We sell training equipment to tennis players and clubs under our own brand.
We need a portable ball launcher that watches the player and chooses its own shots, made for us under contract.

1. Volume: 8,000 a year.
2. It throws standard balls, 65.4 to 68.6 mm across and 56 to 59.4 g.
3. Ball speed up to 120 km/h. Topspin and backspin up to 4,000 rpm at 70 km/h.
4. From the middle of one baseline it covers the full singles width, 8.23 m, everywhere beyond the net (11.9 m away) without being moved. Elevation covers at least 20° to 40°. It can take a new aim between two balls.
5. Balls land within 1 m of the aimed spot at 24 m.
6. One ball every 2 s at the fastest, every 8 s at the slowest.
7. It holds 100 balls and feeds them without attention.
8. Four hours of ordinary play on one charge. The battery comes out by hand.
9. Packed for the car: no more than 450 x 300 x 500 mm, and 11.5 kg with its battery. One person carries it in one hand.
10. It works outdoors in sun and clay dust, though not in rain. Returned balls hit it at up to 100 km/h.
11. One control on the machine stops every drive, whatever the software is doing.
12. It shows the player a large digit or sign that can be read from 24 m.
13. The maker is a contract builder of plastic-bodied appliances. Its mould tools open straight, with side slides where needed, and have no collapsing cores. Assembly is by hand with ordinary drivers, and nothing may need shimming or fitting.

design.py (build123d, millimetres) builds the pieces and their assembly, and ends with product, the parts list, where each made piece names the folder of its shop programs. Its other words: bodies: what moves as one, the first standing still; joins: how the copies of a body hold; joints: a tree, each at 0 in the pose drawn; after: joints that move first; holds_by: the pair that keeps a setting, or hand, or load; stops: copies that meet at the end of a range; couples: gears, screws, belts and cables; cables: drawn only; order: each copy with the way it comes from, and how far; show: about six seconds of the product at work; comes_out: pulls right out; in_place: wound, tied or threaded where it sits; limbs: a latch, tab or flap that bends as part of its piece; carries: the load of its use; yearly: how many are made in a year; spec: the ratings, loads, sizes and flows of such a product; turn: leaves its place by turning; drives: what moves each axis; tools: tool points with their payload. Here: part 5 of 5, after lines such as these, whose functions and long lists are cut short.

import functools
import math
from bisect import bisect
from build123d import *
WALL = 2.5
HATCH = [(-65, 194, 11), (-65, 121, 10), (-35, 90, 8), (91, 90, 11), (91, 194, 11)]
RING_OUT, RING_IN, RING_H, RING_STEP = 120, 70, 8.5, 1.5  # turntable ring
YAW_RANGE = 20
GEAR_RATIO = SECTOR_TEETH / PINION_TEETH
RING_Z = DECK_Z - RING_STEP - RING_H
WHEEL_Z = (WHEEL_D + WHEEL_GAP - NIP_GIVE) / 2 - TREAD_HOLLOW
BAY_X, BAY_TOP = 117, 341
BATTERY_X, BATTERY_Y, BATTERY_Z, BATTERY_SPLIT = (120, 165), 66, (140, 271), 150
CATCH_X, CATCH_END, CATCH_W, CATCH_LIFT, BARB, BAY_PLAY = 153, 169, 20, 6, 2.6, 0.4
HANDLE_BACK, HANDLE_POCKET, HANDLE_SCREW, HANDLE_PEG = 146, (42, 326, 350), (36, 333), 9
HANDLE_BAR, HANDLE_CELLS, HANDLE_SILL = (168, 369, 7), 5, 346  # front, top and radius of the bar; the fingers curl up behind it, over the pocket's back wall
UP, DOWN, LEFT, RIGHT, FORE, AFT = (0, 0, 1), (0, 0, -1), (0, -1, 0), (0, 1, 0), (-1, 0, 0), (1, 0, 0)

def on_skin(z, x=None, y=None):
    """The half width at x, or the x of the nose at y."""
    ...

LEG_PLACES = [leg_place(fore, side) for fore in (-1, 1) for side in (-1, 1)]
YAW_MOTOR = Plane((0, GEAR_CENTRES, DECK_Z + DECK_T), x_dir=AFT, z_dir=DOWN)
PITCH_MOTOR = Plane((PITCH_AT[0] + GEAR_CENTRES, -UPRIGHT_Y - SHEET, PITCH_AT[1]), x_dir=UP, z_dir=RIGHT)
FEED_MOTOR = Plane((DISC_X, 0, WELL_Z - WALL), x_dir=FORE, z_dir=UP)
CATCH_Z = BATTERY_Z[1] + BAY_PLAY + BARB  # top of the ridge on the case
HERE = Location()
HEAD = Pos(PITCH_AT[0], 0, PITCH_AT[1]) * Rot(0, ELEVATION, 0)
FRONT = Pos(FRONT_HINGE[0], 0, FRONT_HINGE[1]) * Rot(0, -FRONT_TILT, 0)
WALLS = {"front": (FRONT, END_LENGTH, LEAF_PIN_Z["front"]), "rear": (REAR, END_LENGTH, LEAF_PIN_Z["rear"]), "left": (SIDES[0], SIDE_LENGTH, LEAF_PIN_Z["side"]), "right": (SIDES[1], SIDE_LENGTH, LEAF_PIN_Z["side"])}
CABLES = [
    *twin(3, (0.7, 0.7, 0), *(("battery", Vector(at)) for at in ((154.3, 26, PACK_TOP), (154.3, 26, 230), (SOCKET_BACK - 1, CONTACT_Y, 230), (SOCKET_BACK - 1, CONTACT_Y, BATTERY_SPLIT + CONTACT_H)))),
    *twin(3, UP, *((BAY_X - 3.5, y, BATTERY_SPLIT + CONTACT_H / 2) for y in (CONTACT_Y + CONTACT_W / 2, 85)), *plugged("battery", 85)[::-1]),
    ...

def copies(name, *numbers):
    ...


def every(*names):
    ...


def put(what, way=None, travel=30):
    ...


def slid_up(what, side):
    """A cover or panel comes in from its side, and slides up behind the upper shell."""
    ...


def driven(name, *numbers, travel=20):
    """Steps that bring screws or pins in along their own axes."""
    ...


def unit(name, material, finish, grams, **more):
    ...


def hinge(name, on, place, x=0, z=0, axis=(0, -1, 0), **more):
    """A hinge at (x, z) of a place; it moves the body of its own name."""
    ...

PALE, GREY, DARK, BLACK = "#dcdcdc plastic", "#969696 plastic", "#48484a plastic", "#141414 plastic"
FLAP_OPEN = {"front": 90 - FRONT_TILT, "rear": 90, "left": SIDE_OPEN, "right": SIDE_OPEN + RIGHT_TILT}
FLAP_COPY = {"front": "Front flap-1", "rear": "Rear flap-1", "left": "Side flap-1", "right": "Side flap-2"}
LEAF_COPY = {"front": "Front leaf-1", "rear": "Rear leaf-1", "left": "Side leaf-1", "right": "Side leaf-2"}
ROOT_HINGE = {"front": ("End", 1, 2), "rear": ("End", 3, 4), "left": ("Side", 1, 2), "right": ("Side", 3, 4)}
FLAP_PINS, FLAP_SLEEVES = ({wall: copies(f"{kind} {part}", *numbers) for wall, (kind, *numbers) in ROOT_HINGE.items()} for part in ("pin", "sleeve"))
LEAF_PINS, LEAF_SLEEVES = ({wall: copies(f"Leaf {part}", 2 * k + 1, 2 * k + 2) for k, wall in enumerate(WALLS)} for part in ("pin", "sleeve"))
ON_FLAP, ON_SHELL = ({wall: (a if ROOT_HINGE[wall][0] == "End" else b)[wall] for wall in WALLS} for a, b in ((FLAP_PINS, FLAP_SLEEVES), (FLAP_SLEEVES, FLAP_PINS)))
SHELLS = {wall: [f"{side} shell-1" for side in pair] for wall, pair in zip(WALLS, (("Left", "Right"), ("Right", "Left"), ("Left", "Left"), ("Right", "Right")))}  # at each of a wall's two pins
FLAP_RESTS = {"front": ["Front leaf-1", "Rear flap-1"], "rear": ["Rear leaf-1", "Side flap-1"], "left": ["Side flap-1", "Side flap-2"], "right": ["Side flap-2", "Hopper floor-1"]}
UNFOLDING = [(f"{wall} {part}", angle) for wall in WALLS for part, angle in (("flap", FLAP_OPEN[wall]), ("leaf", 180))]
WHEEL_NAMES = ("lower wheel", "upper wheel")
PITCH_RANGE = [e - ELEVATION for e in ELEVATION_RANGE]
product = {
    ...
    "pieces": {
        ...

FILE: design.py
        "Vision computer": unit("vision computer module 24 V 10 W with heat sink", "aluminium 6063-T6", "black paint", 120),
        "Main camera": unit("board camera 4K, 5 V, M12 lens", "ABS", BLACK, 12),
        "Second camera": unit("board camera 1080p, 5 V, M12 lens", "ABS", BLACK, 12),
        "Cell pack": unit("lithium-ion battery pack 6S2P 18650, 21.9 V 7 Ah, in holder frames, with protection board and thermistor", "steel DC01", "blue plastic", 640),
        "Bay contact": unit("blade battery connector 2-pole 30 A, plug", "PBT-GF30 V0", BLACK, 6),
        "Battery contact": unit("blade battery connector 2-pole 30 A, flanged socket", "PBT-GF30 V0", BLACK, 5),
    },
    "bodies": {
        "base": ["Base pan-1", "Sector-1", "Angle magnet-1", "Turntable outer-1", *every("Leg pin", "Leg ring", "Glide", "Keeper washer", "Keeper screw", "Yaw sector screw", "Base screw")],
        **{f"leg {k}": [f"Leg-{k}", f"Foot pad-{k}"] for k in range(1, 5)},
        "yaw": [*copies("Bearing outer", 1, 2), *(copy for wall in WALLS for copy in ON_SHELL[wall]),
                *every("Deck", "Turntable inner", "Deck screw", "Aim motor", "Gearmotor screw", "Hall switch", "Angle sensor", "Chin", "Chin screw", "Left upright", "Right upright", "Upright screw", "Clinch nut", "Standoff", "Grommet",
                       "Bearing block", "Block screw", "Bezel", "Bezel screw", "Main board", "Board screw", "Wheel driver", "Driver screw", "Brake resistor", "Resistor screw", "Fan", "Fan screw", "Speaker", "Speaker screw", "Ball sensor",
                       "Sensor screw", "Yaw sensor screw", "Hopper floor", "Floor screw", "Feed motor", "Thrust washer", "Disc glide", "Separator", "Separator screw", "Battery bay", "Bay screw", "Bay contact", "Handle", "Handle screw", "Power button",
                       "Charge socket", "Panel nut", "Contact screw", "Harness clamp", "Harness screw", "Left panel", "Right panel", "Panel screw", "Flank screw", "Left cover", "Right cover", "Cover screw", "Left shell",
                       "Right shell", "Shell screw", "Left grille", "Right grille", "Hatch", "Hatch screw", "Vision computer", "Vision screw", "Camera pod", "Pod screw", "Camera mask", "Main camera", "Second camera",
                       "Camera screw", "Hatch insert", "Thermal fuse", "Aerial", "Vision blower", "Blower screw")],
        "battery": every("Battery case", "Battery lid", "Cell pack", "Battery contact"),
        "yaw pinion": ["Aim shaft-1", "Pinion-1", "Shaft screw-1"],
        "pitch pinion": ["Aim shaft-2", "Pinion-2", "Shaft screw-2"],
        "pitch": ["Sector-2", "Angle magnet-2", *copies("Bearing inner", 1, 2), *copies("Bearing outer", 3, 4),
                  *every("Motor plate", "Sector plate", "Trunnion", "Trunnion screw", "Wheel cap", "Cap screw", "Spacer", "Spacer screw", "Chute", "Chute screw", "Wheel guard", "Guard screw", "Pitch sector screw", "Launch stator", "Stator screw", "Lead clamp", "Clamp screw")],
        **{name: [f"Launch rotor-{k + 1}", f"Wheel hub-{k + 1}", f"Tread-{k + 1}", f"Wheel axle-{k + 1}", f"Bearing inner-{k + 3}", *copies("Hub screw", *range(4 * k + 1, 4 * k + 5))] for k, name in enumerate(WHEEL_NAMES)},
        "feed": ["Pinion-3", *every("Feed shaft", "Feed disc", "Disc screw", "Index magnet")],
        **{f"{wall} flap": [FLAP_COPY[wall], *ON_FLAP[wall], *LEAF_SLEEVES[wall], *(every("Display window", "Display board", "Display back", "Display screw") if wall == "front" else [])] for wall in WALLS},
        **{f"{wall} leaf": [LEAF_COPY[wall], *LEAF_PINS[wall]] for wall in WALLS},
    },
    "joins": [
        *([f"Foot pad-{k}", f"Leg-{k}", "glue"] for k in range(1, 5)),
        ["Angle magnet-1", "Base pan-1", "glue"],
        ["Angle magnet-2", "Trunnion-2", "glue"],
        *([copy, "Feed disc-1", "glue"] for copy in copies("Index magnet")),
        *([copy, "Hopper floor-1", "glue"] for copy in every("Hall switch", "Aerial")),
        *([copy, ("Left upright-1", "Right upright-1")[k // 2], "press"] for k, copy in enumerate(copies("Clinch nut"))),
        *([copy, "Right upright-1", "press"] for copy in copies("Standoff")),
        *([f"Bearing outer-{k}", f"Bearing block-{k}", "press"] for k in (1, 2)),
        *([f"Bearing outer-{k + 2}", f"Wheel cap-{k}", "press"] for k in (1, 2)),
        *([f"Tread-{k}", f"Wheel hub-{k}", "overmould"] for k in (1, 2)),
        *([copy, FLAP_COPY[wall], "press"] for wall in WALLS for copy in ON_FLAP[wall] + LEAF_SLEEVES[wall]),
        *([copy, shell, "press"] for wall in WALLS for copy, shell in zip(ON_SHELL[wall], SHELLS[wall])),
        *([copy, LEAF_COPY[wall], "press"] for wall in WALLS for copy in LEAF_PINS[wall]),
        *([copy, "Left panel-1", "press"] for copy in copies("Hatch insert")),  # pressed in hot, so that the plastic flows into the knurl
        ["Left grille-1", "Left panel-1", "glue"],
        ["Right grille-1", "Right panel-1", "glue"],
        ["Camera mask-1", "Camera pod-1", "glue"],
        ["Display window-1", "Front flap-1", "glue"],
        ["Cell pack-1", "Battery lid-1", "glue"],
        ["Battery lid-1", "Battery case-1", "weld"],
    ],
    "joints": [
        hinge("yaw", "base", HERE, 0, RING_Z + RING_H / 2, UP, range=[-YAW_RANGE, YAW_RANGE]),
        hinge("yaw pinion", "yaw", YAW_MOTOR.location, axis=DOWN),
        hinge("pitch", "yaw", HEAD, axis=RIGHT, range=PITCH_RANGE),
        hinge("pitch pinion", "yaw", PITCH_MOTOR.location, axis=UP),
        hinge("lower wheel", "pitch", HEAD, 0, -WHEEL_Z, LEFT),
        hinge("upper wheel", "pitch", HEAD, 0, WHEEL_Z, RIGHT),
        hinge("feed", "yaw", FEED_MOTOR.location, axis=UP),
        *(hinge(f"{wall} flap", "yaw", WALLS[wall][0], range=[0, FLAP_OPEN[wall]], after=dict(UNFOLDING[:2 * k]), holds_by=[FLAP_SLEEVES[wall][0], FLAP_PINS[wall][0]]) for k, wall in enumerate(WALLS)),
        *(hinge(f"{wall} leaf", f"{wall} flap", *WALLS[wall], range=[0, 180], after=dict(UNFOLDING[:2 * k + 1]), holds_by=[LEAF_SLEEVES[wall][0], LEAF_PINS[wall][0]]) for k, wall in enumerate(WALLS)),
        *(hinge(f"leg {k + 1}", "base", at, axis=RIGHT, range=[0, 180], lifted=True, holds_by=[f"Leg ring-{2 * k + 1}", f"Leg-{k + 1}"]) for k, at in enumerate(LEG_PLACES)),
        {"name": "battery", "type": "slide", "on": "yaw", "moves": "battery", "at": [BATTERY_X[0], 0, sum(BATTERY_Z) / 2], "axis": list(AFT), "range": [0, 50], "comes_out": True, "after": {"catch": CATCH_LIFT}, "holds_by": ["Battery case-1", "Battery bay-1"]},
    ],
    "limbs": [{"name": "catch", "of": "Battery bay-1", "box": [[BAY_X + WALL + 1, -CATCH_W / 2 - 0.5, BATTERY_Z[1]], [CATCH_END + 1, CATCH_W / 2 + 0.5, CATCH_Z + 4]], "at": [BAY_X + WALL + 1, 0, CATCH_Z + 1.75], "axis": list(LEFT), "range": [0, CATCH_LIFT]}],
    "stops": [
        {"joint": "battery", "at": 0, "between": ["Battery case-1", "Battery bay-1"]},
        *({"joint": f"{wall} flap", "at": 0, "between": FLAP_RESTS[wall]} for wall in WALLS),
        *({"joint": f"{wall} flap", "at": FLAP_OPEN[wall], "between": [FLAP_COPY[wall], SHELLS[wall][0]]} for wall in WALLS),
        *({"joint": f"{wall} leaf", "at": 180, "between": [LEAF_COPY[wall], FLAP_COPY[wall]]} for wall in WALLS),
        *({"joint": f"leg {k}", "at": at, "between": [f"Leg-{k}", "Base pan-1"]} for k in range(1, 5) for at in (0, 180)),
    ],
    "couples": [
        {"follows": "yaw pinion", "drive": "yaw", "ratio": GEAR_RATIO, "between": ["Pinion-1", "Sector-1"]},
        {"follows": "pitch pinion", "drive": "pitch", "ratio": -GEAR_RATIO, "between": ["Pinion-2", "Sector-2"]},
    ],
    # Speeds are those at the pack's 21.9 V. Yaw and pitch: 0.55 N m and 36 rpm through 6:1; the worms hold them, and the clutches slip under a push of 9 N m.
    # The controller closes its loop on the angle sensors, which read to 0.02 degrees behind the clutches, and so takes out a slip before the next ball.
    # Feed: 11 rpm, where 10 is a ball every 1.5 s. The bridges' current limits set the peaks: 0.78 A gives 1.3 N m at an aiming shaft, and 0.57 A gives 3 N m at the disc.
    # Wheels: held to 8,000 rpm of 10,512 unloaded, and 0.22 N m at 11.5 A. A shot of 120 km/h needs 7,500 rpm and takes 950 off it, which come back in 0.3 s.
    "drives": [
        {"joint": "yaw", "by": ["Aim motor-1", "Aim shaft-1"], "rated": 3, "peak": 8, "speed": 36},
        {"joint": "pitch", "by": ["Aim motor-2", "Aim shaft-2"], "rated": 3, "peak": 8, "speed": 36},
        *({"joint": name, "by": [f"Launch stator-{k + 1}", f"Launch rotor-{k + 1}"], "rated": 0.2, "peak": 0.22, "speed": 48000} for k, name in enumerate(WHEEL_NAMES)),
        {"joint": "feed", "by": ["Feed motor-1", "Feed shaft-1"], "rated": 2.2, "peak": 3, "speed": 66},
    ],
    # Rails. Pack, 21.9 V (25.2 V full), whose own board reads its thermistor: 30 A fuse and main switch on the main board; it feeds the wheel drivers (11.5 A each at peak),
    # three H-bridges (limited to 0.78, 0.78 and 0.57 A) and the vision computer (0.5 A). The charger's 25.2 V 3 A comes in by the charge lead, a diode and a 5 A fuse.
    # The latching power button is the stop: it alone works the main switch. Released, it cuts every drive off the pack and pulls RUN down, so that the wheels brake, whatever the controller does.
    # Braking current that the pack doesn't take goes through a chopper into the brake resistor: 17 A from 25.8 V up. Stopping both wheels warms it by 11 K.
    # If the chopper stays on, the thermal fuse in series opens at 113 C. The controller reads the chopper's node, and won't start the wheels while that is low. The resistor's plug fits no other socket.
    # 5 V 3 A, from the step-down converter: display (1 A), speaker amplifier, fan, Hall switch, ball sensor, chopper. 3.3 V 0.8 A: controller, encoders, angle sensors, the sensors' pull-ups.
    # Each wheel motor has its phases and Hall sensors in one lead from its driver, which also brakes it; the driver has a power lead and a signal lead.
    # Each gearmotor has motor and encoder in one lead from its H-bridge. Angle sensors, the feed's Hall switch, ball sensor and aerial go to the controller; the cameras and the blower to the vision computer.
    # Each lead ends in a keyed plug and is tied to the upright that it runs along; plugs and ties are not drawn, and a lead of several cores is drawn as one
    "cables": CABLES,
    "tools": [{"on": "Chute-1", "at": list(HEAD.position), "payload_kg": 0.058}],  # one ball; the tool point is the gap between the wheels
    "carries": [{"on": ["Feed disc-1"], "newtons": 57}],
    "spec": {"size": [392, 271, 448], "grams": 10000, "volts": 21.9, "watts": 37, "run_hours": 4, "loads": [
        *({"on": "Handle-1", "newtons": 200, "way": way, "at": [HANDLE_BAR[0] + dx, 0, HANDLE_POCKET[2] + dz]} for way, dx, dz in ((list(UP), 9, 0), ([0.77, 0, 0.64], 2, 2))),  # twice the machine's weight: lifted, and hanging
        *({"joint": f"{wall} {part}", "newton_metres": torque} for wall in WALLS for part, torque in (("flap", 1.1), ("leaf", 0.15))),  # a full hopper
    ]},
    "order": [
        put("Deck-1"),
        put(["Aim motor-1", "Aim shaft-1"], UP), *driven("Gearmotor screw", 1, 2, 3, 4), put("Pinion-1", DOWN), *driven("Shaft screw", 1), put("Angle sensor-1", UP), *driven("Yaw sensor screw"), put(copies("Harness clamp"), UP), *driven("Harness screw"),
        put(["Turntable outer-1", "Turntable inner-1"], DOWN), *driven("Deck screw"),
        {"group": "right side", "steps": [put("Right upright-1"), put(copies("Clinch nut", 3, 4), DOWN, 8), put(copies("Standoff"), LEFT), put("Grommet-1", RIGHT), {"group": "right block", "steps": [put("Bearing block-2"), put(["Bearing outer-2", "Bearing inner-2"], LEFT)]}, put("@right block", LEFT), *driven("Block screw", 4, 5, 6)]},
        put("@right side", UP), *driven("Upright screw", 3, 4),
        *({"group": name, "steps": [put(f"Wheel hub-{k + 1}"), {**put(f"Tread-{k + 1}"), "in_place": "poured"}]} for k, name in enumerate(WHEEL_NAMES)),
        {"group": "sector side", "steps": [put("Sector plate-1"), put("Trunnion-1", LEFT), *driven("Trunnion screw", 1, 2, 3), put("Sector-2", LEFT), *driven("Pitch sector screw"),
                                           put("Chute-1", RIGHT), *driven("Chute screw", 1, 2, 3)]},
        {"group": "head", "steps": [
            put("Motor plate-1"), put("Trunnion-2", RIGHT), *driven("Trunnion screw", 4, 5, 6), put("Angle magnet-2", RIGHT),
            *(put([f"Launch stator-{k}", f"Launch rotor-{k}"], LEFT) for k in (1, 2)), *driven("Stator screw"), put(copies("Lead clamp"), RIGHT), *driven("Clamp screw"),
            *(put(f"@{name}", LEFT, 50) for name in WHEEL_NAMES), put(copies("Wheel axle"), LEFT), *driven("Hub screw"),
            put("Chute-2", LEFT, 80), *driven("Chute screw", 4, 5, 6), put(copies("Spacer"), LEFT, 90), *driven("Spacer screw", 4, 5, 6),
            put("@sector side", LEFT, 50), *driven("Spacer screw", 1, 2, 3), put("Wheel guard-1", -HEAD.x_axis.direction, 50), *driven("Guard screw"),
            *(step for k in (1, 2) for step in ({"group": f"cap {k}", "steps": [put(f"Wheel cap-{k}"), put([f"Bearing outer-{k + 2}", f"Bearing inner-{k + 2}"], RIGHT)]}, put(f"@cap {k}", LEFT))), *driven("Cap screw")]},
        put("@head", LEFT, 180), put("Angle sensor-2", RIGHT), *driven("Sensor screw", 3, 4),
        {"group": "left side", "steps": [put("Left upright-1"), put(copies("Clinch nut", 1, 2), DOWN, 8), {"group": "left block", "steps": [put("Bearing block-1"), put(["Bearing outer-1", "Bearing inner-1"], RIGHT)]}, put("@left block", RIGHT), *driven("Block screw", 1, 2, 3),
                                         put(["Aim motor-2", "Aim shaft-2"], LEFT), *driven("Gearmotor screw", 5, 6, 7, 8), put("Pinion-2", RIGHT), *driven("Shaft screw", 2)]},
        put("@left side", LEFT, 70), *driven("Upright screw", 1, 2),
        put("Bezel-1", FORE, 50), *({"put": [f"Bezel screw-{k}"], "path": [[0, 0, 20], [0, 80 * way, 0]]} for k, way in ((1, -1), (2, 1))), *driven("Bezel screw", 3, 4),
        {"group": "bay", "steps": [put("Handle-1"), put(["Power button-1", "Charge socket-1"], AFT), put(copies("Panel nut"), FORE, 15), put("Battery bay-1", FORE), *driven("Handle screw"), put("Bay contact-1", FORE), *driven("Contact screw")]},
        put("@bay", AFT, 100), *driven("Bay screw"),
        put("Main board-1", RIGHT, 60), *driven("Board screw"), put(copies("Wheel driver"), RIGHT), *driven("Driver screw"), put("Brake resistor-1", RIGHT), put("Thermal fuse-1", RIGHT), *driven("Resistor screw"), put("Fan-1", RIGHT), *driven("Fan screw"),
        put("Speaker-1", LEFT), *driven("Speaker screw"), put("Ball sensor-1", LEFT), *driven("Sensor screw", 1, 2),
        {"group": "feeder", "steps": [put("Hopper floor-1"), put(["Feed motor-1", "Feed shaft-1"], DOWN), *driven("Gearmotor screw", 9, 10, 11, 12), put("Hall switch-1", DOWN), put("Aerial-1", FORE)]},
        put("@feeder", UP, 130), *driven("Floor screw"), put("Thrust washer-1", UP), put("Pinion-3", UP), put(copies("Disc glide"), UP),
        {"group": "disc", "steps": [put("Feed disc-1"), put(copies("Index magnet"), DOWN)]},
        put("@disc", UP, 90), *driven("Disc screw", travel=60), put("Separator-1", UP), *driven("Separator screw"),
        put("Left shell-1", LEFT, 130), put("Right shell-1", RIGHT, 130), *driven("Shell screw", travel=110),
        *driven("End sleeve"),  # a fork backs each of these while its pin goes in
        {"group": "cameras", "steps": [put("Camera mask-1"), put(["Main camera-1", "Second camera-1"], AFT), *driven("Camera screw"), put("Camera pod-1", FORE, 40)]},
        put("@cameras", FORE, 50), *driven("Pod screw"),
        *(step for wall in reversed(WALLS) for step in (
            {"group": f"{wall} wall", "steps": [
                put(FLAP_COPY[wall]),
                *([put("Display window-1", FRONT.z_axis.direction), put("Display board-1", -FRONT.z_axis.direction), put("Display back-1", -FRONT.z_axis.direction), *driven("Display screw")] if wall == "front" else []),
                put(LEAF_COPY[wall], -WALLS[wall][0].z_axis.direction),
                *(step for part in ("pin", "sleeve") for step in driven(f"Leaf {part}", *(int(copy[-1]) for copy in LEAF_PINS[wall]), travel=70))]},
            put(f"@{wall} wall", UP, 40),
            *driven(f"{ROOT_HINGE[wall][0]} pin", *ROOT_HINGE[wall][1:], travel=28),
            *(driven("Side sleeve", *ROOT_HINGE[wall][1:]) if ROOT_HINGE[wall][0] == "Side" else []))),
        {"group": "hatch side", "steps": [put("Left panel-1"), put(copies("Hatch insert"), LEFT, 10)]},
        slid_up("@hatch side", LEFT), slid_up("Right panel-1", RIGHT), *driven("Panel screw"), *driven("Flank screw", travel=60),
        slid_up("Left cover-1", LEFT), slid_up("Right cover-1", RIGHT), *driven("Cover screw"),
        put("Left grille-1", LEFT), put("Right grille-1", RIGHT),
        {"group": "vision", "steps": [put("Hatch-1"), put("Vision blower-1", RIGHT), *driven("Blower screw"), put("Vision computer-1", RIGHT), *driven("Vision screw")]},
        {"put": ["@vision"], "turn": {"at": [0, -on_skin(HATCH[2][1], 0), HATCH[2][1] + 1], "axis": list(AFT), "angle": 12}, "path": [[0, -1, 5], [0, -40, 0]]}, *driven("Hatch screw"),
        {"group": "battery", "steps": [put("Battery lid-1"), put("Cell pack-1", UP), put("Battery contact-1", UP), put("Battery case-1", UP, 130)]},
        put("@battery", AFT, 90),
        {"group": "base", "steps": [
            put("Base pan-1"), put("Sector-1", UP), put("Angle magnet-1", UP), *driven("Yaw sector screw"), put(copies("Glide"), UP),
            *(step for k in range(1, 5) for step in ({"group": f"leg {k}", "steps": [put(f"Leg-{k}"), put(f"Foot pad-{k}", DOWN), *driven("Leg pin", k, travel=50),
                                                                                             *driven("Leg ring", 2 * k - 1, 2 * k, travel=12)]}, put(f"@leg {k}", DOWN))),
            put(copies("Keeper washer"), DOWN), *driven("Keeper screw")]},
        put("@base", DOWN, 40), *driven("Base screw", travel=30), put("Chin-1", FORE, 50), *driven("Chin screw", travel=40),
    ],
    "show": [
        *({"move": {joint: angle}, "seconds": 0.4} for joint, angle in UNFOLDING),
        {"move": {"yaw": YAW_RANGE, "pitch": PITCH_RANGE[0], "feed": 60, "lower wheel": 1080, "upper wheel": 1440}, "seconds": 1, "steady": True},
        {"move": {"yaw": -YAW_RANGE, "pitch": PITCH_RANGE[1], "feed": 135, "lower wheel": 2880, "upper wheel": 2880}, "seconds": 1.3, "steady": True},
        {"move": {"yaw": 0, "pitch": 0, "feed": 180, "lower wheel": 3960, "upper wheel": 3960}, "seconds": 0.8, "steady": True},
    ],
}
